Hand-over after the visit to our garden-tool customer

They sell under their own brand, only online, and want a robotic lawn mower for small private gardens: 30,000 a year at about €450 on the web page. That leaves us roughly €125 ex works, battery included.

It should keep 600 m² mown in 12 hours' work a day, charging pauses included. Cut 180 mm wide, with a cutting height that the owner can set from 25 to 55 mm. One hour's run on a 20 V battery. It must climb 35 % slopes.

It stays outdoors all season, in sun, rain and the odd hose: IP45. It has to follow the boundary wire their customers already have, and use their present charging station. That station has a fixed tongue 33 mm wide, centred 104 mm above the lawn, with a contact on each side, giving 21 V and 1.1 A.

Garden gates, the station's roof and the parcel carton limit it to 600 × 400 × 260 mm and 9 kg. In its carton it must survive a 0.8 m drop. Half of their returns today are "arrived broken" or "stopped after rain", so they care about this more than about features. Owners must be able to carry it in one hand, and to change blades and battery themselves with ordinary hand tools.

Safety is to EN 50636-2-107. The blades must stand still within 2 s when someone lifts the mower or presses stop, and a push of 20 N from any side must be enough for it to notice an obstacle.

Our shop and its usual suppliers cover sheet metal, turning and milling, plastics and rubber moulding, die casting, springs, stampings, cold-formed parts, die-cut foam and film, extrusions, painting and plating, and circuit boards. Motors, bearings and cells are bought in.

# The design

**What the garden asks**

I allow 7.8 kg, so the mower weighs 77 N.
- Slope: 35 % takes 25 N, and rolling resistance at a tenth of the load adds 7 N. On a wheel of 98 mm radius that is 32 × 0.098 / 2 = 1.6 N m per driven wheel.
- Area: 0.31 m/s × 0.18 m gives 200 m² an hour. One hour's run and 2.5 Ah / 1.1 A = 2.3 h of charging give about 3.6 runs in 12 hours, or 730 m² before overlap.
- Bump: at 0.31 m/s the mower carries ½ × 7.8 × 0.31² = 0.37 J.

**Decisions**

1. **Two driven rear wheels steer; casters carry the nose.** A steered axle needs another drive and cannot turn on the spot. Each wheel has a bought planetary gearmotor: 30 rpm, 2 N m rated, 4.5 peak, against 1.6 needed. The two lie on one line across the chassis. Each reaches 106 mm in from its mounting face, which leaves 19 mm between them. Side by side they would take another 42 mm of length from the battery, and need extra gears to bring both wheels onto one axle. Two staggered rows of 24 cleats, 9.5 mm high, give grip.

2. **An outer bearing takes the wheel's overhang.** The wheel's middle lies 27.5 mm outside the bearing. With the whole 77 N on one wheel, the 12 mm shaft sees 2.1 N m, or 12.5 MPa. With an inner support 20 mm away, the bearing carries 77 × 47.5 / 20 = 183 N; a 12 × 21 × 5 bearing takes about 900 N at rest. A machined aluminium mount would be the usual choice, but the cost aim rules it out. The mount is moulded in glass-filled PA6, and twelve crush ribs, 0.16 mm tight, take up the scatter of its seat.

3. **The cutting head moves, not the chassis.** Raising the mower on its wheels would also raise its charging contacts, and the station's tongue is fixed at 104 mm. So the blade motor stands in a cup that slides 40 mm in an acetal guide. A hand dial turns a ramped drum through 288°, in eight steps of 5 mm, from 20 to 60 mm. A motor for this would cost money and save the owner one turn of the hand.

4. **Three loose blades on a disc.** A fixed bar would pass a stone's blow to the motor; a blade that swings on a 5 mm shoulder gives way. The pivots lie on a radius of 62.5 mm, so the tips sweep 180 mm. The 50 W brushless motor drives the disc directly at 2,800 rpm, or 26 m/s at the tips. Each 2.6 g blade pulls 0.0026 × 293² × 0.072 = 16 N on its screw. The disc and blades have about 0.0003 kg m², so stopping in 2 s takes 0.0003 × 293 / 2 = 0.044 N m; shorting the windings should give that.

5. **The guard travels with the head.** Its rim stays 4 mm below the blades at every setting, and is closed all round. Slots 8.9 mm wide at the front would let standing grass in, but a child's finger too, and the blades pass 7 mm behind the rim's outer face. So the grass has to bend under the rim and rise again behind it. Fixed walls reach down to 43 mm at the sides and 35 mm behind. The skirt's nose stands about 136 mm ahead of the blade circle.

6. **The whole shell is the bumper.** Sensing a bump by motor current fails: climbing alone takes 32 N, so the threshold would lie above the 20 N allowed. A switch strip at the nose misses the sides. So the shell floats on four coil springs with ball heads in rubber sockets. I estimate 16 N at 4 mm, hence 12 N at the 3 mm that counts as a bump. The springs absorb only about 0.05 J over 5 mm, so ring fences on the lid end the travel, and gussets carry that knock into the shell. An owner who lifts by the shell may pull it off its balls, and the chassis would then drop. So two stainless catches, flat plates screwed to the shell, reach under two of the tub's lid-screw bosses. They lie 2 mm below the bosses and 5.9 mm off the tub's wall, which leaves the shell free in a bump. With 150 N on one catch, 15 mm from its inner screw, the 2.5 mm plate sees 2.25 N m, or 153 MPa; soft 304 yields at about 210. The inner screw then pulls at its ASA boss with 150 × 33 / 18 = 275 N, for which the boss has yet to be worked out.

7. **Magnets work through closed walls.** Bump, lift and stop each move a magnet over a Hall sensor inside the housing, so no plunger needs a sliding seal. The casters drop 10 mm when the mower is lifted. The stop cap is hinged at its back, so it trips wherever it is pressed.

8. **A tub and a lid keep the water out.** A foam gasket, 4 mm squeezed to 2.7, runs round the rim. Lip seals close the shafts, an O-ring the dial's spindle, rubber boots the caster stems, and a rubber bellows the moving head. A vent membrane lets air through as the bellows moves.

9. **Casters that swing even when dry.** The bushes span 35 mm. A side force F on the ground loads them with 5.9 F in all, so the 13 mm trail turns the fork up to a friction of 13 / (5.9 × 3.9) = 0.57, the weight on the bush's flange left out. The swivels are 99 mm apart, so the wheels pass each other with 3 mm to spare.

10. **Five cells in series, 18 V and 2.5 Ah.** Such a pack is sold as 20 V. It holds 45 Wh, so an hour's run allows 45 W on average. The pack lies above a screwed hatch in the underside.

**Materials and processes at 30,000 a year**

- ASA, injection moulded: shell, front cover, lid, dial, hatch, stop cap and wheel covers. It stands the sun unpainted. A thermoformed shell would need its sockets and bosses glued in.
- Glass-filled PP: tub, motor cup, guard and wheels, where stiffness per euro counts.
- Glass-filled PA6: motor mounts, caster forks, disc and drum.
- Acetal: guide, drum cap and ball heads, which slide.
- Moulded EPDM: bellows, sockets and stem boots. Die-cut foam and NBR: gaskets. All three motors share one bolt circle and one gasket.
- Stamped strip: contacts, detent, blades and the shell's catches. Cold-headed steel: caster stems, axles and blade screws. Turned aluminium: the blade hub.
- Coiled stainless wire: springs. PET film: keypad and dial label. Circuit boards are placed and reflowed, then their through-hole plug headers are soldered.
- Bought: motors, bearings, shaft seals, battery, magnets, clips and standard screws.

**Cables**

The leads from the nose run through forks along the tub, inside the gasket. The blade motor's lead has a loop for the head's travel; the lid's leads let it lift 85 mm, and the battery's lets the pack come out 100 mm. The panel's plug has seven ways and the wheel motors' six, so they cannot be swapped.

**Assembly and service**

1. Bushes, charging contacts and casters go into the tub.
2. Each bearing is pressed into its bare mount; gearmotor and seal follow, and the drive is screwed in from outside.
3. Bellows, guide, drum and detent go in, then the motor in its cup, the guard and the disc.
4. Boards are screwed down. The lid gets its keypad, stop cap, boards and springs, and closes on its gasket with 14 screws.
5. Dial, battery, hatch and wheels follow; the shell snaps on, and its two catches are screwed to it from below.

The owner needs a 2.5 mm hexagon key for the blades and a cross-head driver for the hatch's six screws.

**Check against the brief**

- Area: 730 m² a day before overlap, if all 1.1 A goes into the pack. The electronics may draw 0.3 A of it, which would leave 2.5 / 0.8 = 3.1 h of charging and about 580 m². So they must sleep in the station, and the taper at the end of charging has to be worked out; real coverage to be tested.
- Cut 180 mm wide, 20 to 60 mm high: met in its measures; the cut in tall grass, which must pass under the closed rim, to be tested.
- One hour's run: to be tested. At full rated load, 5.2 A, the pack lasts 29 minutes. An hour allows 2.5 A on average; if mowing draws more, the pack needs cells of higher capacity.
- Slope: torque met, 2 N m against 1.6. Grip on wet grass to be tested.
- Size, about 530 × 360 × 228 mm against 600 × 400 × 260: met. Mass 7.8 kg, against 9, is an estimate; to be weighed.
- IP45 and season outdoors: to be tested.
- Boundary wire: pick-up coils at the nose; to be tested with the customer's wire.
- Charging station: met in the tongue's height, and in its width with only about 0.5 mm a side between the lips that guide it. It must reach 31 mm in behind the nose's face; this and the tolerance of its width are to be checked on the station. A centred tongue presses each contact 0.7 mm aside; the light force has to be proved on dirty contacts. Five cells are full at 5 × 4.2 = 21 V, all that the station gives, so the drop across the charge input's diode leaves them short of full. What that costs in running time has to be worked out; a MOSFET in the diode's place would save most of it.
- Carton drop: to be tested, with the shell's catches on. A socket should pull off its ball at about 27 N, and the shell snaps back on.
- Carrying: the tub has a grip at its tail, designed for 150 N, twice the weight; to be tested. The shell's catches are designed for the same 150 N, for owners who lift by the shell; to be tested as well.
- Blades and battery: met with the two tools above.
- 20 N push: 12 N estimated; to be tested from all sides.
- EN 50636-2-107 and the 2 s stop: missed when the mower is lifted by its tail; the rest to be tested. In such a lift the casters stay on the ground at first, so the main board's tilt sensor has to notice. It may not trip below 35 %, though, and by then the axle, 300 mm behind the casters, is about 100 mm up with the blades turning. So the tail needs its own lift sensor before release. The drive wheels are fixed to the tub and cannot drop as the casters do, so it has to be worked out what feels the lift there: a wheel mount that gives, or a feeler on the lawn. The model doesn't have this sensor.
- Cost: not costed; the €125 ex works needs a full parts list with suppliers' prices. The moulded bearing seats, hand-set height, shared gasket and unpainted mouldings serve it.

Two more points stay open. The head sinks by its own weight against the bellows and the vent, so it follows the dial down in about 16 s by estimate. And the guide must stay greased: hanging on its one lug, the cup would jam at a friction of 0.47. How long the grease lasts has to be tested, and the friction measured dry as well. It must be silicone grease, as mineral oil swells the EPDM bellows just below.

design.py (build123d, millimetres) builds the pieces and their assembly, and ends with product, the parts list, where each made piece names the folder of its shop programs. Its other words: bodies: what moves as one, the first standing still; joins: how the copies of a body hold; joints: a tree, each at 0 in the pose drawn; holds_by: the pair that keeps a setting, or hand, or load; lifted: off the floor for this move; stops: copies that meet at the end of a range; loops: pins that close a linkage; followers: pushed along until they touch; rolls: how it runs on the floor; springs: their two ends; cables: drawn only; order: each copy with the way it comes from, and how far; show: about six seconds of the product at work; along: threaded on before the wire is fixed; flexes: a piece that bends as the hinge; slings: cloth or cord fast to two bodies; bends: pressed aside as the other moves; yearly: how many are made in a year; spec: the ratings, loads, sizes and flows of such a product; drives: what moves each axis. Part 1 of 3:

FILE: design.py
"""Robotic lawn mower for 600 m2: x to its left, y to its tail, the rear axle over the origin."""
import functools
import math

from build123d import *
from build123d.topology.shape_core import SkipClean


# ---- Moulding
wall = 3
shell_wall = tub_wall = 3.5
thin_wall = 2.5
rib = 1.8
corner_r = 1.5  # in the corners where walls meet
lean = math.tan(math.radians(1.5))
fine_lean = math.tan(math.radians(0.7))
fit_lean = 0.01  # on faces that guide or seat
shut_lean = math.tan(math.radians(4))  # where the halves of a mould shut on each other
boss_d, pilot_d, clear_d = 7, 2.7, 3.9  # for 3.5 mm thread-forming screws
small_boss_d, small_pilot_d, small_clear_d = 6, 2.3, 3.2  # for 2.9 mm thread-forming screws
pilot_depth, small_pilot_depth, lid_pilot_depth = 11.5, 9, 6.9
board_t = 1.6
press_fit, glue_gap = 0.06, 0.1
seal_t, seal_free = 1, 1.25  # bonded seals under the charging contacts' screws: the steel ring, and its lip when free
m4_seal_size = (3.7, 5.4, 7)  # the lip's bore, which grips the screw; the ring's bore and outside
sealed_hole_d, m4_clear_d, nut_h = 4.3, 4.5, 3.2
limiter_d, limiter_t = 6, 0.8  # flanged sleeves take these two screws' clamp force past the plastic, so that the joint keeps conducting
limiter_flange_d, limiter_hole_d = 9, limiter_d - press_fit
motor_gasket_t = 0.5  # one under each motor's face closes the holes of its screws
peg_d, peg_hole_d = 2.4, 2.6  # pegs that keep a screwed strip from turning

# ---- Shell and front cover: facet corners of the left half, ring by ring from below, each ring from nose to tail.
# The blends say how far each upright edge, and then each ring, is rounded.
skirt_rings = [
    [(0, -398, 34), (84, -394, 34), (131, -358, 34), (174, -308, 34), (182, -144, 34), (162, -116, 34), (0, -116, 34)],
    [(0, -396, 93), (82, -391, 93), (128, -355, 101), (171, -308, 110), (178, -144, 120), (159, -117, 137), (0, -118, 137)],
    [(0, -389, 100), (79, -385, 100), (123, -349, 108), (164, -306, 117), (162, -160, 129), (146, -128, 146), (0, -128, 146)],
    [(0, -374, 101), (72, -370, 101), (112, -339, 109), (149, -300, 119), (144, -172, 132), (128, -142, 150), (0, -142, 150)],
    [(0, -300, 152), (40, -298, 152), (60, -285, 152), (75, -265, 152), (80, -190, 152), (70, -170, 152), (0, -170, 152)]]
skirt_blends = ([36, 12, 36, 22, 7, 3, 9], [0, 1.5, 1, 2, 0])
body_rings = [
    [(0, -385, 37), (76, -381, 37), (160, -304, 37), (168, -194, 37), (160, -62, 37), (160, -50, 37), (158, 68, 37), (146, 130, 37), (0, 133, 37)],
    [(0, -384, 88), (75, -380, 88), (158, -304, 88), (167, -193, 88), (162, -62, 88), (162, -50, 88), (156, 66, 88), (144, 128, 88), (0, 131, 88)],
    [(0, -382, 133), (74, -378, 134), (144, -304, 147), (166, -190, 111), (150, -60, 214), (150, -49, 214), (148, 55, 213), (140, 124, 160), (0, 128, 163)],
    [(0, -353, 157), (57, -351, 157), (114, -293, 165), (136, -152, 151), (143, -64, 215), (144, -51, 216), (142, 55, 216), (128, 119, 175), (0, 125, 179)],
    [(0, -316, 171), (39, -315, 171), (80, -280, 175), (113, -119, 188), (133, -68, 219), (134, -54, 220), (133, 56, 221), (114, 112, 190), (0, 119, 196)],
    [(0, -312, 190), (36, -311, 190), (65, -271, 192), (89, -119, 212), (119, -73, 226), (120, -59, 226), (120, 58, 228), (88, 93, 216), (0, 104, 220)],
    [(0, -290, 195), (26, -289, 195), (58, -256, 196), (72, -120, 214), (77, -66, 219), (79, -58, 219), (85, 48, 221), (70, 76, 220), (0, 86, 224)],
    [(0, -261, 201), (9, -257, 201), (54, -219, 203), (61, -120, 214), (65, -63, 218), (70, -57, 218), (74, 32, 220), (56, 54, 222), (0, 62, 224)],
    [(0, -249, 192), (7, -246, 192), (45, -213, 195), (51, -120, 203), (54, -64, 206), (59, -56, 207), (62, 6, 207), (52, 18, 207), (0, 20, 207)],
    [(0, -246, 170), (6, -243, 170), (43, -212, 170), (49, -120, 170), (52, -64, 170), (57, -55, 170), (59, 4, 170), (50, 15, 170), (0, 17, 170)]]
body_blends = ([16, 2.5, 2.5, 8, 4, 3, 5, 9, 36], [0, 4, 2.5, 6, 3, 1.5, 4, 1.5, 2, 0])
cover_rings = [
    [(0, -393, 90), (80, -389, 90), (126, -351, 90), (171, -308, 90), (171, -190, 90), (167, -60, 90), (0, -30, 90)],
    [(0, -392, 102), (79, -388, 102), (124, -350, 110), (166, -308, 119), (162, -188, 128), (158, -60, 137), (0, -32, 137)],
    [(0, -389, 137), (78, -385, 137), (116, -348, 144), (152, -308, 152), (152, -190, 173), (149, -66, 195), (0, -40, 194)],
    [(0, -358, 166), (60, -356, 165), (91, -328, 168), (120, -298, 173), (129, -194, 187), (139, -72, 202), (0, -52, 201)],
    [(0, -323, 184), (43, -322, 184), (65, -305, 186), (86, -287, 187), (105, -198, 196), (127, -78, 206), (0, -66, 206)],
    [(0, -318, 160), (40, -317, 160), (59, -299, 160), (77, -281, 160), (96, -196, 160), (118, -88, 160), (0, -76, 160)]]
cover_blends = ([36, 9, 36, 13, 50, 3, 9], [0, 4, 3, 28, 2, 0])
skirt_edge = [(-440, 43), (-292, 46), (-284, 42), (-100, 42), (-96, 105), (170, 105)]  # y, z
arch_edge = [(-134, 20), (-127.5, 132), (-56, 204), (51, 205), (110, 160), (116, 20)]
arch_x, arch_r = 100, 9
liner_x, liner_y, liner_z = 119.5, (-100, 118), 143  # 8 inside the wheels, clear of them in a bump from the side
recess_plan, recess_edge = [(14, -256), (53, -220), (70, -60), (70, 30)], [(-270, 188), (-215, 190), (-60, 199), (40, 204)]
cover_edge = [(-440, 102), (-385, 102), (-308, 119), (-171, 130), (-96, 190), (-96, 230)]
cover_tail = [(0, -166), (121, -104), (170, -80)]
flange_plan, flange_edge = [(45, -328), (91, -291), (133, -78), (133, -20)], [(-340, 173), (-322, 173), (-280, 178), (-128, 191), (-100, 200), (-10, 200)]
pad_corners = [(65.3, -272), (85, -255), (90.5, -226), (70, -241)]  # of the first pad: its front, outer, rear and inner side follow each other
pad_steps, pad_count, pad_flanks, pad_r = [(5.5, 35.8), (6.8, 35.8), (6.8, 35.8), (5.5, 35.8)], 4, (0.4, 0.45, 0.1, 0.6), 1
pad_z, pad_slope, pad_sink = 192.5, (-0.48, 0.205), 22
pad_rims, pad_field_fall, pad_notch_fall = (3.2, 4.2, -1.5, -2), 0.09, 0.32  # the rim round each pad's sunk field; how field and notch deepen outward
pad_field_sink, pad_field_flanks, pad_bevel = 0.4, (-2.2, -1.4, 0, 0), (1.3, -0.6)  # the bevel along the inner side: how deep it starts, and its fall
pad_grooves, pad_groove_pitch, pad_groove_depth = 15, 1.5, 0.4
window_half, window_z, window_r = [(34, -24), (43.5, 1), (34, 24)], 96, 4
frame_w, frame_y, frame_depth, frame_tilt = 4, -396.8, 11, 2.5
well_seats, tower_seats = [(44, -342, 156)], [(126, -250, 165), (128, -168, 178)]  # where the cover's screws sit
cover_screw_length, cover_pilot_depth = 10, 9

# ---- Shell posts and bump sensors
bump_travel = 5
post_spots = [(45, -272, 137), (82, 62, 152)]
post_spring_d, post_wire, post_length, post_spigot, post_grip = 15, 2, 26, 4, 0.35
ball_d, ball_rise = 10, 38
post_tilt = round(math.degrees(math.asin(bump_travel / (ball_rise - post_length / 2))), 1)
socket_d, socket_low, socket_high = 14.5, 5, 6.8
socket_band, socket_relief = 2.8, 0.3  # only the band at its head is pressed into the tube, so the ball below it turns freely
bump_spots = [(y, z) for y, (_, _, z) in zip((-285, 62), post_spots)]  # nose and tail: y, and the lid's face there
bump_tube_d, bump_gap, bump_magnet, bump_board_drop = 16, 3, (12, 5), 11
catch_size, catch_at, catch_holes = (44, 18, 2.5), (131.5, -150, 119), (-2, 16)  # 2 below the bosses of two lid screws, and clear of the tub in a bump
brace_t, brace_rise, brace_slope, brace_ends, fence_t, fence_h = 2.7, 14, 1.4, [(-320, -258), (46, 95)], 3.2, 10

# ---- Tub and lid
tub_plan, tub_r, floor_r = [(66, -348), (104, -310), (104, 100)], 14, 5
rim_z, front_floor_z, rear_floor_z, floor_step = 134, 88, 60, (-52, -40)
flange_w, groove_w, groove_depth, gasket_w, gasket_h = 7.5, 5.5, 2.7, 4, 4
lid_screws = [(56, -357), (102, -327), (114.5, -245), (114.5, -150), (114.5, -54), (114.5, 54), (48, 110.5)]
lid_top, lid_nose_w, nose_rib_x, nose_rib_y = rim_z + wall, 11, 26, -256
dome_plan, dome_z = [(68, -246), (94, -220), (94, 88)], 152
bay_x, bay_y, bay_roof = 60, (26, 81), 99.5
hatch_t, hatch_gasket_t, hatch_gap, hatch_screw_out = 3.5, 3, 2, 9
bay_size, bay_middle, bay_r, hatch_size = (2 * bay_x, bay_y[1] - bay_y[0]), sum(bay_y) / 2, 3, (150, 85)
battery_size, battery_x, foam_size, foam_r, foam_t = (100, 52, 37.5), -9.2, (80, 10), 3, 6
battery_play, bay_rib_x, bay_rib_h = 0.15, 30, 24
battery_socket, battery_socket_at = (8, 14, 12), (battery_size[0] / 2 + 4, -11, -15.5)
lead_hole, lead_hole_size = (51, 63), (12, 16)  # passes the plug of the battery's lead
contact_x, contact_y, contact_z, contact_seat = 24, -347.5, 104, -343
contact_holes, contact_rest, contact_tail = [(0, sealed_hole_d), (7.5, peg_hole_d)], 8, 10.5
contact_ring, contact_groove = (6, 1.5), (10, 1.15)
terminal_t, terminal_reach = 0.8, 14
contact_t, contact_w, contact_r, contact_foot, contact_reach, contact_tip, contact_flare = 0.4, 12, 1.5, 8, 18, 7, 35
hood_sections = [(-345, 16.7, 38.8), (-368.5, 17, 38.5), (-377.5, 23, 26.5)]  # y, inner and outer edge, from root to mouth
hood_slot = contact_w + 1.4
trough_half, trough_y = [(33, 79), (47, 93)], -363
vent_spot, vent_d, vent_patch = (-40, 62), 20, (29, 0.3)  # the housing breathes through it as the bellows follows the head
guard_x, guard_y, guard_z, rear_guard_z, guard_boss_d = 100.7, (-246, -33), 43, 35, 5.5
grip_x, grip_y, grip_z, cheek_t = 58, (117, 125), (66, 88), 4.2
cable_forks = [(88, -250), (88, -100)]

# ---- Console
console_plan = [(30, -226), (53, -200), (66, -60), (67, 24)]
console_y, console_z, console_tilt, hump_r, deck_r = -50, 195.5, 3.1, 6, 3
field_plan, field_radii = [(22, -216), (44, -194), (46.5, -60.5), (0, -53.5)], (24, 24, 12, 220)  # the last radius bows its rear edge
field_z, field_tilt, field_flank = 191.3, 2.4, 1.3
bead_insets, bead_h = (0.6, 2.8), 0.7
key_y, key_pitch, key_d = -78.5, 18.6, 16  # the film flexes over the whole hole under each key
display_y, display_size = -106, (44, 14)
keypad_y, keypad_size, keypad_r, keypad_t = -94, (80, 60), 0.8, 0.254  # 10 mil film; the cutting rule in its forming tool leaves tight corners
key_size, key_r, key_rise = (14, 13.5), 3.5, 0.25
rain_spots, rain_d, rain_length, rain_z = [(40, -127), (40, -135)], 3, 12, 179
stop_y, deck_z, well_z, well_gap, drain_size = -21.5, 196, 181, 1, (30, 30)
stop_sections = [(0, 40, -26.5, 26.5, 2, 16), (19, 36, -20.5, 18.5, 9, 11), (24.5, 33.5, -17, 14.5, 9, 9)]  # height, half width, front, back, corner radii
stop_turn, stop_flange, stop_flange_t, stop_flange_y = 7, 2, 2.6, 14  # the cap is hinged at its back, so it trips wherever it is pressed
stop_flange_z = -thin_wall - stop_flange_t
pivot_y, pivot_d, pivot_play, saddle_x = 32, 5, 0.25, (19.4, 23)
rest_spot, rest_d = (30, -26.4), 3
stop_magnet, stop_magnet_y, stop_magnet_z = (8, 4), -8, -6.8
stop_spring_x, stop_spring_d, stop_wire, stop_seat_z, stop_spigot = 22, 9, 0.7, 201, (6.4, 3)
frame_x, frame_front, frame_back, frame_r, frame_gap = 54, 3, 35.5, 38, 0.35  # the collar behind the cap
frame_spots, frame_seat, frame_cup_d = [(45.8, 9.3), (-45.8, 9.3)], -2.8, 9.6  # its sunk screws
frame_boss_z = frame_seat - 2.2

# ---- Drive wheels
axle_z, wheel_x, wheel_w = 98, 151, 44
wheel_r, tread_r, cleats, cleat_phase = axle_z, 88.5, 24, 3.5
cleat_root, cleat_tip, cleat_flare, fin_w, rim_wall = 4.4, 2.8, 2.6, 16, 3
parting_z, web_z = 1, (-1.1, 2)  # from the wheel's middle plane
cap_r, cap_bore, cap_base, cap_top, cap_hub_r, cap_wall = 85.2, 78, 11, 22.5, 28, 2.2
spokes, spoke_edge, spoke_widths, spoke_z = 5, -27, (26, 20.5), 20.3  # the leading edge, tangent to the hub; widths at hub and rim
ridge_w, ridge_r, ridge_h = 5, 32, 2.6  # the raised edge along each spoke, and where it wraps round the hub
ring_radii, ring_h = (46, 57, 67), 5
wheel_ribs, wheel_rib_t, wheel_rib_radii, wheel_rib_r = (5, 10, 10), 2.6, (38, 62), 1.3
hook_r, hook_t, hook_w, hook_barb, hook_angle, hook_span = 75, 1.6, 7.4, 0.7, 21, 6
right_wheel_turn = 17
gear_d, gear_length, motor_length, encoder_length = 42, 48, 46, 12  # 42 mm planetary gearmotor
gear_pilot_d, gear_bolt_r, shaft_d, shaft_af, shaft_round, shaft_length = 25, 17.5, 12, 10, 20, 41
pad_x, pad_bore, pad_d, mount_t, mount_screws = 116, 46, 54, 4, (30, 15)
bearing_size, wheel_seal, mount_ring = (12, 21, 5), (12, 22, 5), (48, 2)
bearing_z, bearing_lead, mount_r, shaft_play = 5, 1, 28.6, 0.02
seat_play, crush_ribs, crush_d, crush_fit = 0.2, 12, 1.4, 0.16  # ribs in the moulded bearing seat give way, and so take up its scatter
wheel_seal_z = bearing_z + bearing_size[2] + bearing_lead

# ---- Casters
caster_x, caster_y, trail, caster_r, caster_w, caster_drop = 49.5, -315, 13, 35, 24, 10
caster_heading = 23
stem_d, tower_z, bush_size = 8, (86, 119), (10, 8, 15, 1)  # the bushes stand far enough apart for the trail to swing the fork round dry
stem_play = 0.25  # the bushes close as they are pressed in, and the caster must still drop by its own weight
fork_gap, fork_leg, fork_crown, fork_boss_z, axle_d = 26, 3.5, 77.5, 76.5, 6  # crown and stem stand 4.5 and more off the tread, for mud
stem_clip, axle_clip, running = (7, 14, 0.9), (5, 11, 0.7), 0.06  # E-clips DIN 6799: groove, outside, thickness
stem_head, axle_head, stem_top, stem_pocket, lift_magnet = (11, 2), (9, 1.8), 135, 1, (5, 3)
stem_clip_z, axle_grip = tower_z[1] + bush_size[3] + caster_drop, fork_gap + 2 * fork_leg - 0.7
tower_d, boot_z, boot_t, boot_grip = 16, (112, 139), 1.3, 0.3
gussets, gusset_r = 8, 17
plinth_d, plinth_core_d, plinth_z = 8, 5, 111  # the lift boards' feet and their cores step down
lift_dome_size, lift_dome_y, lift_dome_r, lift_lead_r = (45, 48), 9.5, 6, 5  # the lid rises over each lift board and the bend of its lead

# ---- Cutting head and height unit, drawn at 60 mm
cutter_y, cut_d, blade_z, lift = -171, 180, 60, 40
blades, blade_size, blade_hole_d, blade_heel, blade_bevel = 3, (35, 18, 0.6), 5.2, 8, 20
blade_pivot_r = round(math.sqrt((cut_d / 2) ** 2 - (blade_size[1] / 2) ** 2) - blade_size[0] + blade_heel, 1)
shoulder_d, shoulder_h, thread_relief, screw_length, screw_head, screw_socket = 5, 1, 1.1, 6, (8.6, 2.8), (2.5, 1.8)
disc_r, disc_z = 72, blade_z + shoulder_h
insert_hole_d, insert_length = 5.6, 6  # M4 heat-set inserts, 6.3 over the knurl
hub_d, hub_neck_d, hub_pilot_d, hub_flange, hub_h, hub_pilot_h, hub_bolt_r, hub_screw_z = 36, 18, 14, 6, 14.5, 2.5, 13, 10.3
hub_z = disc_z + wall
motor_d, motor_h, motor_shaft_d, motor_bolt_r, motor_seal, motor_flat = 50, 56, 8, gear_bolt_r, (8, 16, 4), 3.5
motor_flat_length = 4.5
cup_r, cup_z, cup_top, shield_screw_r = 36, 84, 172, 30
motor_z = cup_z + wall + motor_gasket_t
shield_r, shield_z, shield_shoulder_z = 97, blade_z - 4, 71  # its rim runs 4 below the blades at every setting
lug_z, lug_w, lug_h, lug_r = 154, 6, 8, 46
collar_r, collar_z, guide_screw_r, guide_screw_count = 57, 103.7, 66, 8
bellows_t, folds, bead_d, bead_gap, rebate_w = 1.1, 3, 2, 1.5, 3
fold_r, fold_gap = 1.1, 1.5  # in the middle of the bellows' wall: each fold's round, and its room to the guide or the collar
guide_flange_r, drum_cap_r = 73.5, 46
guide_z, guide_ends, guide_r, guide_play = collar_z + bead_gap, (91, 170), 39.6, 0.2
land_h, land_rise = 6, 0.35  # a land round the cup's top takes up the guide's draft: the disc lies level within 0.6 degrees at every setting
drum_z, drum_r, drum_flange_r, drum_top, drum_lead = guide_z + wall, 40.2, 52, 174, 0.8
dial_turn, dial_steps = 288, 8
lead = lift * 360 / dial_turn
pillar_angles, pillar_draft, tenon_angles, tenon_w = (28, 80), 1.2, (39, 69), 7
stop_post_angle, stop_post_span = 270, 8
detent_r, detent_angle, detent_length, detent_w, detent_t, detent_depth = 48, 216, 38, 6, 0.6, 0.9
detent_root, detent_slope, detent_nose, detent_bend_r, detent_pin = 5, 5, 4.2, 2.4, -6.5
detent_drop = (detent_length - detent_nose - detent_root) * math.tan(math.radians(detent_slope))
detent_z = drum_z + wall - detent_depth + detent_drop + detent_nose - (detent_bend_r + detent_t / 2) * (math.sqrt(2) - 1)
spindle_d, spindle_af, spindle_z, spindle_ring = 14, 11, (189, 197), (14, 2)
end_play, cap_collar_h, spindle_ring_z = 1.3, 0.7, 183.5  # end play each way, for the stack of five mouldings
dial_r, dial_z, dial_top, flutes, flute_d, label_d, label_t = 33.5, 186.3, 203, 12, 16, 45, 0.5
label_pointer = [(-7.5, -6.5, 0.6), (0, -19, 0.6), (7.5, -6.5, 0.6)]
dish_r, dish_z = 43, 185

# ---- Boards: size, place and screw holes
main_size, main_at, main_holes = (150, 110), (0, -9, 126), [(x, y) for x in (-52, 0, 52) for y in (-49, 49)]
front_size, front_at, front_holes = (124, 18), (0, -333.8, 112), [(-56, 0), (56, 0)]
panel_size, panel_at, panel_holes = (88, 52), (0, -91, 179), [(x, y) for x in (-37, 37) for y in (-20, 21)]
hall_size, hall_middle, hall_holes = (36, 26), 3, [(-13.5, 0), (13.5, 0)]  # its origin lies on the magnet's axis
hall_plug_y = 11.5  # the plug's solder tails stand beside the stem boot
lift_board_z, stop_board_z = boot_z[1] + 1, well_z - 2 * wall
# Keyed JST plugs: pitch, length beyond the pins, depth and mated height; then series, ways, x, y and turn on each board.
jst = {"XH": (2.5, 4.9, 5.8, 9.8), "VH": (3.96, 3.9, 8.5, 16.5)}
main_plugs = {"battery": ("VH", 3, 28, 14, 0), "charge": ("VH", 2, 45, 14, 0), "left motor": ("XH", 6, 68, 6, 90), "right motor": ("XH", 6, -68, 6, 90),
              "blade": ("VH", 8, 24, -46, 0), "front": ("XH", 4, -36, -49, 0), "left lift": ("XH", 4, 68, -34, 90), "right lift": ("XH", 4, -68, -34, 90),
              "nose bump": ("XH", 4, -16, -49, 0), "tail bump": ("XH", 4, -60, 36, 0), "stop": ("XH", 4, -16, -36, 0), "panel": ("XH", 7, -36.75, -36, 0)}
panel_plugs = {"panel": ("XH", 7, -23, -1, 0), "rain": ("XH", 2, 24, -1, 0)}
side_plug_y, side_plug_reach, side_plug_h, power_pin_d = 5, 11.7, 6.1, 1.7


# ---------------------------------------------------------------- Sketches and bodies that several pieces use
def both(spots):
    """Places on the left, and their mirror images on the right."""
    return [(side * spot[0], *spot[1:]) for spot in spots for side in (1, -1)]


def polar(r, angle, y=0):
    return r * math.cos(math.radians(angle)), y + r * math.sin(math.radians(angle))


def flat(points, plane=Plane.XY, radii=None):
    """A polygon on a plane; its corners are rounded by the radii, or by a point's third number."""
    face = Face(Wire.make_polygon([point[:2] for point in points]))
    if face.normal_at().Z < 0:
        face = -face
    for point, r in zip(points, radii or [sum(point[2:]) for point in points]):
        if r:
            face = face.fillet_2d(r, [min(face.vertices(), key=lambda v: (Vector(v) - Vector(*point[:2])).length)])
    return plane * face


def profile(points, angle=0):
    """Half a section through the z axis: radius, height."""
    return Rot(Z=angle) * flat(points, Plane.XZ)


def shrunk(points, inset):
    """The corners of a polygon whose sides are all moved in by inset."""
    corners, moved = [Vector(*p) for p in points], []
    way = math.copysign(1, sum(a.cross(b).Z for a, b in zip(corners, corners[1:] + corners)))
    for before, here, after in zip(corners[-1:] + corners, corners, corners[1:] + corners):
        a, b = (Vector(-d.Y, d.X).normalized() for d in (here - before, after - here))
        moved.append(tuple(here + (a + b) * (way * inset / (1 + a.dot(b))))[:2])
    return moved


def plan(half, z, inset=0.0, r=0):
    """The outline through the left half's corners and their mirror images, moved in by inset."""
    left = list(zip(half, r if isinstance(r, tuple) else [r] * len(half)))
    corners, radii = map(list, zip(*left, *(((-x, y), k) for (x, y), k in left[::-1] if x)))
    return flat(shrunk(corners, inset), z if isinstance(z, Plane) else Plane.XY.offset(z), [max(k - inset, 0.8) if k else 0 for k in radii])


def oblong(size, y=0):
    return [(size[0] / 2, y - size[1] / 2), (size[0] / 2, y + size[1] / 2)]


def ruled(sections):
    """A solid ruled through the sections, its flat sides true planes."""
    def straight(face):
        return all(edge.length - (edge @ 0 - edge @ 1).length < 1e-6 for edge in face.edges())

    faces = Solid.make_loft([section.outer_wire() for section in sections], ruled=True).faces()
    return Solid(Shell([Face(Wire.make_polygon([edge @ 0 for edge in face.outer_wire().order_edges()])) if face.is_planar and straight(face) else face
                        for face in faces]))


def tapered(half, root, tip, inset=0.0, r=0, slope=lean):
    """A plan carried from its root to its tip, narrowing by the slope."""
    return ruled([plan(half, z, inset + slope * abs(z - root), r) for z in (root, tip)])


def eased(solid, r, end=-1):
    """The solid with the edges of its top face rounded, or with end=0 those of its foot."""
    return solid.fillet(r, solid.faces().sort_by(Axis.Z)[end].edges())


def level(solid, z):
    """The solid's largest level face at that height."""
    return max(solid.faces().filter_by(Plane.XY).filter_by_position(Axis.Z, z - 0.01, z + 0.01), key=lambda face: face.area)


def post(x, y, d, root, tip, slope=fine_lean):
    """An upright round from root to tip; d is its size at the tip."""
    plane, height = Plane((x, y, root), z_dir=(0, 0, tip - root)), abs(tip - root)
    return Solid.make_cone(d / 2 + slope * height, d / 2, height, plane) if slope else Solid.make_cylinder(d / 2, height, plane)


def bore(x, y, d, start, end):
    return post(x, y, d, start, end, 0)


def seat(x, y, d, mouth, floor, slope=0.0):
    """A bore for something that is pushed in, with a lead-in at its mouth."""
    way, r, wide = math.copysign(1, floor - mouth), d / 2, d / 2 + slope * abs(floor - mouth)
    return Pos(x, y) * Solid.revolve(profile([(0, mouth - way), (wide + 1.5, mouth - way), (wide, mouth + way / 2), (r, floor), (0, floor)]), 360, Axis.Z)


def web(a, b, root, tip, t=rib, slope=fine_lean):
    """A drafted rib between two places."""
    along = Vector(*b) - Vector(*a)
    place = Pos(*(Vector(*a) + along / 2)) * Rot(Z=math.degrees(math.atan2(along.Y, along.X)))
    return place * tapered(oblong((along.length, t)), root, tip, slope=slope)


def across(points, x0=-240, x1=240, radii=None):
    """A side view (y, z) carried across the mower."""
    return Solid.extrude(flat(points, Plane.YZ.offset(x0), radii), (x1 - x0, 0, 0))


def under(edge, rise=0.0):
    """All that lies below a line in the side view."""
    return across([(edge[0][0], 0), *((y, z + rise) for y, z in edge), (edge[-1][0], 0)])


def sector(r0, r1, z0, z1, start, end):
    return Solid.revolve(profile([(r0, z0), (r1, z0), (r1, z1), (r0, z1)], start), end - start, Axis.Z)


def hexagon(af, root, tip, slope=0.0):
    """A hexagon from root to tip; af is its size across flats at the tip."""
    sizes = ((af + 2 * slope * abs(tip - root), root), (af, tip))
    return ruled([flat([polar(size / math.sqrt(3), 60 * k) for k in range(6)], Plane.XY.offset(z)) for size, z in sizes])


def inward(grid, i, j, depth):
    """Corner j of ring i, moved so that every facet that meets there lies depth further in."""
    p, ring, top = grid[i][j], grid[i], len(grid) - 1
    along = [p - ring[j - 1], ring[(j + 1) % len(ring)] - p]
    rising = [p - grid[i - 1][j]] * (i > 0) + ([grid[i + 1][j] - p] if i < top else [])
    normals = [u.cross(v).normalized() for u in along for v in rising]
    if i in (0, top):
        normals = [Vector(n.X, n.Y).normalized() for n in normals]
    mean, step = sum(normals, Vector()).normalized(), Vector()
    for _ in range(20):
        step += sum((n * (1 - n.dot(step)) for n in normals), (mean - step) * 0.1) / (len(normals) + 0.5)
    return p - step * depth


def faceted(rings, blends, depth=0.0):
    """A solid skinned over rings of corners and their mirror images, every crease blended; with depth, the room inside it."""
    grid = [[Vector(p) for p in ring] + [Vector(-x, y, z) for x, y, z in ring[-2:0:-1]] for ring in rings]
    sideways, upward = blends[0] + blends[0][-2:0:-1], blends[1]
    rows, count = len(grid), len(grid[0])
    moved = [[inward(grid, i, j, depth) if depth else grid[i][j] for j in range(count)] for i in range(rows)]

    @functools.cache
    def point(i, di, j, dj):
        k = (j + dj) % count
        u = min(sideways[j] / (grid[i][k] - grid[i][j]).length, 0.45) if dj else 0
        v = min(upward[i] / (grid[i + di][j] - grid[i][j]).length, 0.45) if di else 0
        return (moved[i][j] * (1 - u) + moved[i][k] * u) * (1 - v) + (moved[i + di][j] * (1 - u) + moved[i + di][k] * u) * v

    columns = [c for j in range(count) for c in ([(j, -1), (j, 0), (j, 1)], [(j, 1), ((j + 1) % count, -1)])]
    bands = [b for i in range(rows - 1) for b in ([(i, -1), (i, 0), (i, 1)], [(i, int(i > 0)), (i + 1, -int(i < rows - 2))])][1:]
    faces = [Face.make_bezier_surface([[point(*r, *c) for r in band] for c in column]) for column in columns for band in bands]
    faces += [Face(Wire([Edge.make_bezier(*[point(i, 0, *c) for c in column]) for column in columns])) for i in (0, rows - 1)]
    return Solid(Shell(faces))


# ---------------------------------------------------------------- Shell and front cover
@functools.cache
def skirt_skin(depth):
    return faceted(skirt_rings, skirt_blends, depth)


@functools.cache
def body_skin(depth):
    return faceted(body_rings, body_blends, depth)


@functools.cache
def cover_skin(depth):
    return faceted(cover_rings, cover_blends, depth)


def pad_face(sink=0.0, fall=0.0):
    """The plane of the pads' tops, sunk so far, and falling so much more toward the mower's side."""
    out = Vector(pad_steps[0][1], -pad_steps[0][0]).normalized() * fall
    return Plane((*pad_corners[0], pad_z - sink), z_dir=(out.X - pad_slope[0], out.Y - pad_slope[1], 1))


def pad_ring(corners, insets, sink):
    """The corners so far under the pads' tops, with each side moved in by its own inset."""
    points, ring = [Vector(*corner) for corner in corners], []
    normals = [Vector(a.Y - b.Y, b.X - a.X).normalized() for a, b in zip(points, points[1:] + points)]
    for k, point in enumerate(points):
        a, b, c = normals[k - 1], normals[k], normals[k - 1].dot(normals[k])
        moved = point + (a * (insets[k - 1] - c * insets[k]) + b * (insets[k] - c * insets[k - 1])) / (1 - c * c)
        ring.append(moved + Vector(0, 0, pad_z - sink + (moved - Vector(*pad_corners[0])).dot(Vector(*pad_slope))))
    return ring


def pad_block(corners, insets, flanks, sinks):
    return ruled([Face(Wire.make_polygon(pad_ring(corners, [inset - flank * sink for inset, flank in zip(insets, flanks)], sink))) for sink in sinks])


def pad_ribbing(corners):
    """Fine grooves down a pad's front flank."""
    (inner, outer, *_), (foot, *_) = (pad_ring(corners, [-pad_flanks[0] * sink, 0, 0, 0], sink) for sink in (0, pad_sink))
    along = (outer - inner).normalized()
    normal = along.cross(inner - foot).normalized()
    fall = (Vector(0, 0, -1) + normal * normal.Z).normalized()
    flank = Plane(outer - along * pad_groove_pitch, x_dir=normal.cross(fall), z_dir=fall)
    vee = [(0, -pad_groove_depth), (0.7, 0.7 - pad_groove_depth), (-0.7, 0.7 - pad_groove_depth)]
    groove = Solid.extrude(flat(vee, flank.offset(-2)), fall * pad_sink / 2)
    return [Pos(-along * k * pad_groove_pitch) * groove for k in range(pad_grooves)]


@functools.cache
def side_pads(depth=0.0):
    """Four wedges on each shoulder, on a common foot, each with a sunk field in an L-shaped rim; with depth, their hollows."""
    outlines = [[(x + k * dx, y + k * dy) for (x, y), (dx, dy) in zip(pad_corners, pad_steps)] for k in range(pad_count)]
    foot = pad_block(outlines[0][:2] + outlines[-1][2:], [depth + 0.6] * 4, pad_flanks, (0, pad_sink + depth - 1))
    pads = []
    for k, corners in enumerate(outlines):
        pad = pad_block(corners, [depth] * 4, pad_flanks, (0, pad_sink + depth))
        field = pad_block(corners, pad_rims, pad_field_flanks, (-0.5, 3)).split(pad_face(pad_field_sink, pad_field_fall), Keep.TOP)
        if depth:
            pad = pad.split(pad_face(1.2 * depth), Keep.BOTTOM) - Pos(Z=-1.2 * depth) * field
        else:
            pad = pad.fillet(pad_r, pad.edges() - pad.faces().sort_by(Axis.Z)[0].edges()).split(pad_face(*pad_bevel), Keep.BOTTOM) - field
            pad -= pad_ribbing(corners) if k else []
        pads.append(pad)
    left = foot.split(pad_face(1.2 * depth + 1.5, pad_notch_fall), Keep.BOTTOM) + pads
    return [left, left.mirror(Plane.YZ)]


def window(*sections):
    """The six-sided charging window through sections: so far behind the frame's face, grown so much all round."""
    face = Plane((0, frame_y, window_z), x_dir=(1, 0, 0), z_dir=(0, -1, math.tan(math.radians(frame_tilt))))
    return ruled([Pos(Y=back) * plan(window_half, face, -grow, window_r) for back, grow in sections])


def window_notch():
    """The hidden inner wall is cut back behind the frame."""
    return tapered([(48, frame_y + frame_depth), (48, frame_y + 32)], 60, window_z + 25.5)


def shell_openings(rise=0.0):
    """What is open below the skirt, round the wheels and over the console."""
    arch = [(y + math.copysign(rise, y), z + rise) for y, z in arch_edge]
    arches = [across(arch, side * arch_x, side * 240, [0] + [arch_r] * 4) for side in (1, -1)]
    return [under(skirt_edge, rise), *arches, under(recess_edge, rise) & tapered(recess_plan, 120, 220)]


def cover_wells(depth=0.0):
    """Wells under the front cover, in which its screw bosses stand."""
    return [post(x, y, 10 + 2 * depth, z + 40, z - depth, lean) for x, y, z in both(well_seats)]


def cover_towers(depth=0.0):
    """Towers under the front cover, on which its other bosses stand."""
    return [post(x, y, 14 - 2 * depth, z - 38 - depth, z - depth, lean) for x, y, z in both(tower_seats)]


def bump_tube(y, z):
    """Carries a bump magnet down into the lid's fence."""
    mouth = z + bump_gap
    return (post(0, y, bump_tube_d, z + 72, mouth) - seat(0, y, bump_magnet[0] + glue_gap, mouth, mouth + bump_magnet[1])
            - post(0, y, bump_magnet[0] - 3, mouth, z + 73, lean / 2))


def bump_braces(y, z, ends, spot):
    """Four gussets from a bump magnet's tube: fore, aft and to the two sockets beside it."""
    centre, cone = Vector(0, y), post(0, y, bump_tube_d + 2, z + 73, z + brace_rise, brace_slope)
    sockets = [Vector(x, socket_y) for x, socket_y, _ in both([spot])]
    tips = [Vector(0, end) for end in ends] + [socket - (socket - centre).normalized() * (socket_d / 2 + 1) for socket in sockets]
    return [web(centre + (tip - centre).normalized() * (bump_tube_d / 2 - 1.5), tip, z + 72, z + brace_rise + 0.5, brace_t, fit_lean) & cone for tip in tips]


def catch_screws():
    return both([(catch_at[0] + x, catch_at[1]) for x in catch_holes])


def make_shell_catch():
    """Screwed to the shell, it reaches under a lid screw's boss on the tub, so that the chassis can't drop out of a lifted shell."""
    length, width, t = catch_size
    with BuildPart() as catch:
        with BuildSketch():
            RectangleRounded(length, width, 3)
            with Locations(*[(x, 0) for x in catch_holes]):
                Circle(clear_d / 2, mode=Mode.SUBTRACT)
        extrude(amount=t)
    return catch.part


def make_shell():
    tubes = [post(x, y, socket_d + 4.5, z + 75, z + ball_rise - socket_low) - seat(x, y, socket_d, z + ball_rise - socket_low, z + ball_rise + socket_high, fit_lean)
             - post(x, y, socket_d - 3.5, z, z + 80, lean / 2) for x, y, z in both(post_spots)]
    tubes += [bump_tube(y, z) for y, z in bump_spots]
    (catch_x, catch_y, catch_z), (inner, outer) = catch_at, catch_holes
    tubes += [post(x, y, boss_d, catch_z + 60, catch_z) - bore(x, y, pilot_d, catch_z - 1, catch_z + pilot_depth) for x, y in catch_screws()]
    braces = [brace for (y, z), ends, spot in zip(bump_spots, brace_ends, post_spots) for brace in bump_braces(y, z, ends, spot)]
    braces += [web((side * (catch_x + inner + 2.5), catch_y), (side * (catch_x + outer - 2.5), catch_y), catch_z + 60, catch_z + 1, brace_t, fit_lean)
               for side in (1, -1)]  # these join the bosses of each catch
    liners = [Pos(x) * tapered([(1.6, y) for y in liner_y], 230, liner_z, slope=fit_lean) for x in (liner_x, -liner_x)]
    with SkipClean(), BuildPart() as shell:
        add([skirt_skin(0), body_skin(0)])
        add(side_pads() + cover_towers())
        add(skirt_skin(shell_wall), mode=Mode.SUBTRACT)
        add(window((0, frame_w - 0.8), (0.8, frame_w), (25, frame_w + 0.6)))
        add(body_skin(shell_wall) - cover_wells(thin_wall), mode=Mode.SUBTRACT)
        add(side_pads(thin_wall) + cover_towers(thin_wall), mode=Mode.SUBTRACT)
        for opening in (window((-1, 1.8), (0.8, 0), (26, -0.6)), window_notch()):
            add(opening, mode=Mode.SUBTRACT)
        for opening in shell_openings():
            add(opening, mode=Mode.SUBTRACT)
        add(cover_wells(), mode=Mode.SUBTRACT)
        add([bore(x, y, clear_d, z + 1, z - 5) for x, y, z in both(well_seats + tower_seats)], mode=Mode.SUBTRACT)
        add(body_skin(shell_wall / 2) & Compound(tubes))  # sockets for the posts, the bump magnets' tubes, and the catches' bosses
        add(body_skin(shell_wall / 2) & Compound(braces))  # they carry the tubes' knock on the lid's fences into the shell
        add(body_skin(shell_wall / 2) & Compound(liners))  # inner walls of the wheel arches
    return shell.part


def cover_openings(rise=0.0):
    """What is open below and behind the front cover."""
    below = across([(cover_edge[0][0], 0), *((y - rise * (z > 150), z + rise) for y, z in cover_edge), (0, 230), (0, 0)])
    tail = flat([(x, y - rise) for x, y in cover_tail + [(220, cover_tail[-1][1]), (220, 30), (-220, 30), (-220, cover_tail[-1][1])] + [(-x, y) for x, y in cover_tail[:0:-1]]],
                Plane.XY.offset(60))
    return [below, Solid.extrude(tail, (0, -170 * shut_lean, 170)),
            under(flange_edge, rise) & tapered(flange_plan, 120, 210, -90 * fine_lean + 0.5, slope=fine_lean),
            window((-1, frame_w + 0.4 + rise), (25, frame_w + 1 + rise))]


def make_front_cover():
    with SkipClean(), BuildPart() as cover:
        add(cover_skin(0))
        add(cover_skin(wall), mode=Mode.SUBTRACT)
        for opening in cover_openings():
            add(opening, mode=Mode.SUBTRACT)
        bosses = [post(x, y, boss_d, z + 45, z) - bore(x, y, pilot_d, z - 1, z + cover_pilot_depth) for x, y, z in both(well_seats + tower_seats)]
        add(cover_skin(wall / 2) & Compound(bosses))
    return cover.part


# ---------------------------------------------------------------- Shell posts
def make_post_spring():
    with BuildPart() as spring:
        add(bore(0, 0, post_spring_d, 0, post_length))
        add(bore(0, 0, post_spring_d - 2 * post_wire, 0, post_length), mode=Mode.SUBTRACT)
    return spring.part


def make_post_head():
    spigot, foot = (post_spring_d + post_grip) / 2 - post_wire, post_length - ball_rise
    with BuildPart() as head:
        revolve(profile([(0, foot - post_spigot), (spigot - 0.5, foot - post_spigot), (spigot, foot - post_spigot + 0.5),
                         (spigot, foot), (post_spring_d / 2, foot),
                         (post_spring_d / 2, foot + 2), (3.8, foot + 2.5, 1), (3.8, 0), (0, 0)]), Axis.Z)
        Sphere(ball_d / 2)
        add(post(0, 0, 4.2, foot - post_spigot, 2.5), mode=Mode.SUBTRACT)
    return head.part


def make_post_socket():
    """Of 60 Shore A; origin in the ball's centre."""
    head, step = socket_d / 2 + 0.2, socket_high - socket_band
    with BuildPart() as socket:
        revolve(profile([(0, socket_high), (socket_d / 2 - 0.5, socket_high), (head, socket_high - 1), (head, step),
                         (head - socket_relief, step - 1), (head - socket_relief, -socket_low),
                         (ball_d / 2 + 0.5, -socket_low), (ball_d / 2 - 0.7, -socket_low + 1.5), (ball_d / 2 - 0.7, 0), (0, 0)]), Axis.Z)
        Sphere(ball_d / 2, mode=Mode.SUBTRACT)
    return socket.part


# ---------------------------------------------------------------- Tub
def battery_bay(depth=0.0):
    return eased(tapered(oblong(bay_size, bay_middle), rear_floor_z - 2, bay_roof + depth, -depth, bay_r, fine_lean), corner_r + depth)


def tub_body(depth=0.0):
    """The tub as a solid; with depth, the room inside it."""
    floor = [(-400, front_floor_z + depth), (floor_step[0] + 0.7 * depth, front_floor_z + depth),
             (floor_step[1] + 0.7 * depth, rear_floor_z + depth), (130, rear_floor_z + depth)]
    body = tapered(tub_plan, rim_z + bool(depth), rear_floor_z - 1, depth, tub_r) - under(floor)
    body = body.fillet(floor_r - depth, body.edges().filter_by_position(Axis.Z, 0, front_floor_z + depth + 1)) - battery_bay(depth)
    return body.fillet(corner_r, level(body, rear_floor_z + depth).inner_wires()[0].edges()) if depth else body


def lift_feet():
    return [(side * caster_x + x, caster_y + y) for side in (1, -1) for x, y in hall_holes]


def board_feet():
    """Where the boards stand in the tub: x, y, the floor's underside there, the board's underside."""
    feet = [(main_at[0] + x, main_at[1] + y, bay_roof if y > 0 else front_floor_z, main_at[2]) for x, y in main_holes]
    feet += [(front_at[0] + x, front_at[1] + y, front_floor_z, front_at[2]) for x, y in front_holes]
    return feet + [(x, y, front_floor_z, lift_board_z) for x, y in lift_feet()]


def guide_screws(y=cutter_y):
    return [polar(guide_screw_r, (k + 0.5) * 360 / guide_screw_count, y) for k in range(guide_screw_count)]


def hatch_screws():
    return both([(bay_x + hatch_screw_out, y) for y in (bay_y[0] + 5, bay_y[1] - 5)]) + [(0, bay_y[0] - hatch_screw_out), (0, bay_y[1] + hatch_screw_out)]


def sideways(side):
    """The frame of a motor pad: z runs out along the axle."""
    return Plane((side * pad_x, 0, axle_z), x_dir=(0, side, 0), z_dir=(side, 0, 0))


def mount_holes():
    return [(a * mount_screws[0], b * mount_screws[1]) for a in (1, -1) for b in (1, -1)]


def nose_plane(y):
    return Plane((0, y, 0), x_dir=(1, 0, 0), z_dir=(0, -1, 0))

def contact_hood():
    """The left contact lies back in this channel, whose lips funnel the dock's tongue in and let it press the blade 1.2 aside, half of what that springs back from."""
    def section(y, inner, outer, height):
        return flat([(x, contact_z + dz * height / 2) for x, dz in ((inner, -1), (outer, -1), (outer, 1), (inner, 1))], nose_plane(y))

    (root_y, _, hood_x), mouth_y = hood_sections[0], hood_sections[-1][0] - 1
    hood = ruled([section(y, inner, outer, hood_slot + 2 * wall - 2 * fine_lean * (root_y - y)) for y, inner, outer in hood_sections])
    return hood - ruled([section(y, 10, hood_x - wall + fine_lean * (contact_y - y), hood_slot + 2 * fine_lean * (contact_y - y)) for y in (contact_y, mouth_y)])


def grip_edge():
    """The upper edge of the carrying grip in the side view, from the tub's flange to its lip."""
    return [(tub_plan[-1][1] + flange_w, rim_z), (grip_y[0] - 1, grip_z[1]), (grip_y[1], grip_z[1])]


def carrying_grip():
    """A lip between two cheeks at the tail: the fingers hook in from below, and the chassis hangs in the hand, not on the shell's posts."""
    (front, back), (low, top), root = grip_y, grip_z, tub_plan[-1][1] - 2
    lip = across([(front, top), (back, top), (back - 0.4, low), (back - wall - 0.2, low), (back - tub_wall - 0.2, top - tub_wall), (front + 0.1, top - tub_wall)],
                 -grip_x, grip_x, [0, 0, 1.2, 1.2, 2])
    side = across([(root, rim_z), *grip_edge(), (back - 0.4, low), (root, low)])
    return [lip] + [web((x, root - 2), (x, back + 2), rim_z + 1, low - 1, cheek_t, fit_lean) & side for x in (grip_x, -grip_x)]


def make_tub():
    floor_top, seat_z, front_y = front_floor_z + tub_wall, rim_z - groove_depth, tub_plan[0][1]
    with BuildPart() as tub:
        add(tub_body())
        # Flange with the gasket's groove, and the bosses of the lid's screws
        add(ruled([plan(tub_plan, z, inset, tub_r) for z, inset in ((seat_z - wall - 0.8, 1), (seat_z - wall, 0.2 - flange_w), (rim_z, -flange_w))]))
        add([post(x, y, boss_d, rim_z, rim_z - 13, lean) for x, y in both(lid_screws)])
        add(carrying_grip())
        fillet(tub.edges(Select.NEW).filter_by(lambda edge: edge.length > 50), corner_r)
        add(tapered(tub_plan, rim_z, seat_z, -groove_w, tub_r) - tapered(tub_plan, seat_z, rim_z, 0, tub_r), mode=Mode.SUBTRACT)
        # Motor pads
        add([sideways(side) * post(0, 0, pad_d - 0.4, -16, 0) for side in (1, -1)])
        fillet(tub.edges(Select.NEW), corner_r)
        add([sideways(side) * post(x, y, boss_d, -16, 0) for side in (1, -1) for x, y in mount_holes()])
        # Hoods of the charging contacts, the posts that their blades rest on, and the trough that guides the dock's tongue
        hood = contact_hood()
        add([hood, hood.mirror(Plane.YZ)])
        add([nose_plane(contact_y) * post(x, contact_z, peg_d, 0, 1.5) for x, _ in both([(contact_x + contact_holes[1][0], 0)])])
        rest_x = contact_x - contact_foot - contact_t / 2 - 1.2
        add([nose_plane(contact_y) * Pos(x) * tapered(oblong((2.5, 8), contact_z), -4, contact_rest, slope=0.004) for x in (rest_x, -rest_x)])
        add(ruled([plan(trough_half, nose_plane(y), inset, 1.5) for y, inset in ((front_y + 4.5, 0), (trough_y, 0.4))]))
        hollow = [trough_half[0], (trough_half[1][0] + 4, trough_half[1][1] + 4)]
        add(ruled([plan(hollow, nose_plane(y), inset, 1.5) for y, inset in ((front_y + 1.2, thin_wall + 0.3), (trough_y - 1, thin_wall))]), mode=Mode.SUBTRACT)
        # Walls that keep hands and feet from the cutting head: at its sides down to the shell's skirt, and across the tunnel under the tail
        add([web((x, guard_y[0]), (x, guard_y[1] + 3), front_floor_z + wall, guard_z, wall + 0.2, fit_lean) for x in (guard_x, -guard_x)])
        middle, whole = (web((-x, guard_y[1]), (x, guard_y[1]), rear_floor_z + tub_wall + 2, rear_guard_z, wall + 0.2, fit_lean) for x in (guard_x - floor_r, guard_x))
        add(middle)
        fillet(tub.edges(Select.NEW).filter_by(lambda edge: edge.length > guard_x), corner_r)
        add([whole, post(0, guard_y[1], guard_boss_d, rear_floor_z + 1, rear_guard_z)])
        add(tub_body(tub_wall), mode=Mode.SUBTRACT)
        add([Pos(x) * tapered([(6, front_y + 2.5), (6, contact_seat + fine_lean * (contact_z - floor_top + 1))], floor_top - 1, contact_z + 6, slope=fine_lean)
             for x in (contact_x, -contact_x)])
        # Collar of the height unit, caster towers with their gussets, feet of the boards, bosses of the hatch
        add(post(0, cutter_y, 2 * (collar_r + wall), floor_top - 1, collar_z))
        fillet(tub.edges(Select.NEW), corner_r)
        add([post(x, y, boss_d, floor_top, guide_z) for x, y in guide_screws()])
        for x, y in both([(caster_x, caster_y)]):
            add([post(x, y, tower_d, floor_top - 1, end) for end in tower_z])
            cone = post(0, 0, tower_d, floor_top - 1, boot_z[0] - 0.5, 2)
            add([Pos(x, y) * (web(polar(6, a), polar(gusset_r, a), floor_top - 1, boot_z[0], 2.4) & cone)
                 for a in (k * 360 / gussets for k in range(gussets))])
        add([post(x, y, plinth_d, floor_top - 1, plinth_z) for x, y in lift_feet()])
        add([post(x, y, small_boss_d, z + 1, top) for x, y, z, top in board_feet()])
        add([post(x, y, boss_d, rear_floor_z + 1, rear_floor_z + 12) for x, y in hatch_screws()])
        # Floor ribs and cable forks
        add([web(polar(collar_r + 1.5, a, cutter_y), polar(r, a, cutter_y), floor_top - 0.5, floor_top + 7)
             for a, r in ((0, 101), (180, 101), (90, 108), (270, 174), (240, 120), (300, 120), (65, 118), (115, 118))])
        add([web((-100.5, y), (100.5, y), floor_top - 0.5, floor_top + 7) for y in (-275, -68)])
        add([web((x + dx, y - 4), (x + dx, y + 4), floor_top - 0.5, floor_top + 24, 2.4) for x, y in both(cable_forks) for dx in (-6.5, 6.5)])
        add(Pos(battery_x + battery_size[0] / 2 + 1.3) * tapered(oblong((2, 30), bay_middle), bay_roof + 1, bay_roof - 8, slope=fine_lean))  # ends the battery's place
        add([web(*((battery_x + x, bay_middle + way * (battery_size[1] / 2 + gap)) for gap in (battery_play, wall)), bay_roof + 1, bay_roof - bay_rib_h)
             for x in (bay_rib_x, -bay_rib_x) for way in (1, -1)])  # and these centre it
        # Openings and holes
        add(post(0, cutter_y, 2 * collar_r, front_floor_z - 1, collar_z + 1), mode=Mode.SUBTRACT)
        holes = [seat(x, y, bush_size[0] - press_fit, end, end + way * (bush_size[1] + 0.5)) + post(x, y, bush_size[0] - 0.5, end, sum(tower_z) / 2)
                 for x, y in both([(caster_x, caster_y)]) for end, way in zip(tower_z, (1, -1))]
        holes += [bore(x, y, pilot_d, rim_z, rim_z - pilot_depth) for x, y in both(lid_screws)]
        holes += [post(x, y, pilot_d - 0.2, guide_z, floor_top - 0.5, fit_lean) for x, y in guide_screws()]
        holes += [bore(x, y, pilot_d, rear_floor_z, rear_floor_z + 10.5) for x, y in hatch_screws()]
        holes += [bore(x, y, small_pilot_d, top, top - small_pilot_depth) for x, y, z, top in board_feet()]
        holes += [post(x, y, 3.2, z, top - small_pilot_depth - 2.5, fine_lean) for x, y, z, top in board_feet()]
        holes += [post(x, y, plinth_core_d, front_floor_z, plinth_z - thin_wall) for x, y in lift_feet()]
        holes += [Pos(*lead_hole) * tapered(oblong(lead_hole_size), bay_roof + tub_wall + 1, bay_roof - 1, r=3)]
        holes += [nose_plane(contact_y) * bore(x, contact_z, d, 1, -depth) for x in (contact_x, -contact_x) for d, depth in ((limiter_hole_d, 10), contact_groove)]
        for side in (1, -1):
            holes += [sideways(side) * post(0, 0, pad_bore - 0.5, 0, -20)] + [sideways(side) * bore(x, y, pilot_d, 0, -pilot_depth) for x, y in mount_holes()]
        add(holes, mode=Mode.SUBTRACT)
    return tub.part


def make_lid_gasket():
    gap = (groove_w - gasket_w) / 2
    with BuildPart() as gasket:
        extrude(plan(tub_plan, 0, -gap - gasket_w, tub_r) - plan(tub_plan, 0, -gap, tub_r), gasket_h)
    return gasket.part


def make_battery_hatch():
    mouth = oblong(bay_size, bay_middle)
    with BuildPart() as hatch:
        add(tapered(oblong(hatch_size, bay_middle), 0, -hatch_t, r=7))
        add(tapered(mouth, 0, hatch_gap + 1.7, 0.5, bay_r) - tapered(mouth, hatch_gap + 1.7, 0, 0.5 + rib, bay_r))
        add([post(x, y, boss_d, 0, hatch_gap) for x, y in hatch_screws()])
        with Locations(*hatch_screws()):
            Hole(clear_d / 2)
    return hatch.part


def make_hatch_gasket():
    with BuildPart() as gasket:
        with BuildSketch():
            RectangleRounded(bay_size[0] + 2 * gasket_w, bay_size[1] + 2 * gasket_w, bay_r + gasket_w)
            RectangleRounded(bay_size[0] - 1, bay_size[1] - 1, bay_r - 0.5, mode=Mode.SUBTRACT)
        extrude(amount=hatch_gasket_t)
    return gasket.part


def make_battery_pad():
    """A narrow strip, so that it holds the pack without bowing the hatch off its gasket."""
    with BuildPart() as pad:
        with BuildSketch():
            RectangleRounded(*foam_size, foam_r)
        extrude(amount=foam_t)
    return pad.part


def contact_line():
    """The middle of the strip, seen from above: its foot lies on the tub, its blade points forward and flares at the tip."""
    knee = (-contact_foot, -contact_t / 2 - contact_reach)
    flare = polar(contact_tip, contact_flare - 90)
    return [(contact_tail, -contact_t / 2), (-contact_foot, -contact_t / 2), knee, (knee[0] + flare[0], knee[1] + flare[1])]


def make_charging_contact():
    with BuildPart() as contact:
        with BuildSketch(Plane.XY.offset(-contact_w / 2)):
            with BuildLine():
                FilletPolyline(contact_line(), radius=contact_r + contact_t / 2)
            trace(line_width=contact_t)
        extrude(amount=contact_w)
        add([nose_plane(0) * bore(x, 0, d, -1, 1) for x, d in contact_holes], mode=Mode.SUBTRACT)
    return contact.part


# ---------------------------------------------------------------- Lid, console and stop button
def tilted(z, angle):
    return Plane((0, console_y, z), x_dir=(1, 0, 0), z_dir=(0, -math.sin(math.radians(angle)), math.cos(math.radians(angle))))


def on_console(half):
    return [(x, y - console_y) for x, y in half]


def field_outline(rise, inset):
    return plan(on_console(field_plan), tilted(field_z, field_tilt).offset(rise), inset, field_radii)


def collar_body(top, foot, inset, slope=lean):
    """The outline of the collar behind the stop cap, cut square at its two ends; origin as the cap's."""
    ends = tapered([(frame_x + 9, frame_front), (frame_x + 9, frame_back + 9)], top, foot, inset, slope=slope)
    return tapered([(frame_x, -frame_back), (frame_x, frame_back)], top, foot, inset, (0, frame_r), slope) & ends


def console(depth=0.0):
    """The hump that shows in the shell's recess; with depth, the room inside it."""
    slope, half = tilted(console_z, console_tilt), on_console(console_plan)
    rings = [plan(console_plan, dome_z - 6, depth - 13, 20), plan(half, slope.offset(-9 - 0.45 * depth), depth - 10.5, 20),
             plan(half, slope.offset(-depth), 0.45 * depth, 20)]
    hump = ruled(rings)
    hump = hump.fillet(hump_r - depth, [edge for edge in hump.edges() if rings[1].is_inside(edge @ 0.5, 1e-3)])
    hump = hump.split(Plane.XY.offset(deck_z - depth), Keep.BOTTOM)
    deck, ramp = hump.faces().sort_by(Axis.Z)[-1], max(hump.faces().filter_by(slope), key=lambda face: face.area)
    hump = hump.fillet(deck_r - depth / 2, (deck.edges() - ramp.edges()) + (ramp.edges() - deck.edges()))
    dish = ruled([field_outline(rise - depth, -field_flank * rise - 0.35 * depth) for rise in (0, 8)])
    ring = post(0, cutter_y, 2 * (dish_r + 0.7 * depth - 1.5), dish_z + 12, dish_z - depth, 0.3)
    # The well follows the stop cap, and widens behind it for the collar
    floor, (_, cap_x, front, back, *radii) = well_z - deck_z - depth, stop_sections[0]
    well = [tapered([(cap_x, front), (cap_x, back)], 2, floor, -well_gap - depth, tuple(radii)), collar_body(2, floor, -depth)]
    well.append(tapered(oblong(drain_size, frame_back + drain_size[1] / 2 - 2), 2, floor, -depth, 2))  # its drain
    return hump - dish - ring - [Pos(0, stop_y, deck_z) * room for room in well]


def lid_body(depth=0.0):
    body = eased(tapered(dome_plan, rim_z + 1 - bool(depth) * 2, dome_z - depth, depth, 14, 0.15), corner_r + 0.5) + console(depth)
    shoulder = level(body, dome_z - depth)
    return body.fillet(corner_r, shoulder.inner_wires()[0].edges())


def lift_domes(depth=0.0):
    """The lid's two domes over the lift boards; with depth, their hollows."""
    dome = tapered(oblong(lift_dome_size, lift_dome_y), rim_z + 1 - bool(depth) * 2, dome_z - depth, depth, lift_dome_r)
    return [Pos(x, y) * eased(dome, corner_r + wall - depth) for x, y in both([(caster_x, caster_y)])]


def lid_feet():
    """Where boards hang under the lid: x, y, the top of the boss, the board's face."""
    feet = [(panel_at[0] + x, panel_at[1] + y, field_z - 4.4 + (y > 0) * 1.7, panel_at[2] + board_t) for x, y in panel_holes]
    feet += [(x, stop_y + stop_magnet_y + y, well_z - 1, stop_board_z) for x, y in hall_holes]
    return feet + [(x, bump_y + y, z - 2, z - bump_board_drop) for bump_y, z in bump_spots for x, y in hall_holes]


def keys():
    return [((k - 1.5) * key_pitch, key_y) for k in range(4)]


def pivot_pin(d, start, end):
    """A round on the stop cap's hinge line; origin as the cap's."""
    return Pos(0, pivot_y, stop_flange_z) * Rot(Y=90) * bore(0, 0, d, start, end)


def stop_saddle():
    """An open bearing for the stop cap's pivot, which the frame closes; origin as the cap's."""
    r, top = (pivot_d + pivot_play) / 2, -thin_wall - 0.1
    cheek = web((sum(saddle_x) / 2, pivot_y - r - 2), (sum(saddle_x) / 2, frame_back + 1), well_z - deck_z - 1, top, saddle_x[1] - saddle_x[0])
    floor = stop_flange_z - r
    return cheek - across([(pivot_y - r + 0.1, floor), (pivot_y + r - 0.1, floor), (pivot_y + r + 0.15, 0), (pivot_y - r - 0.15, 0)], radii=[2, 2])
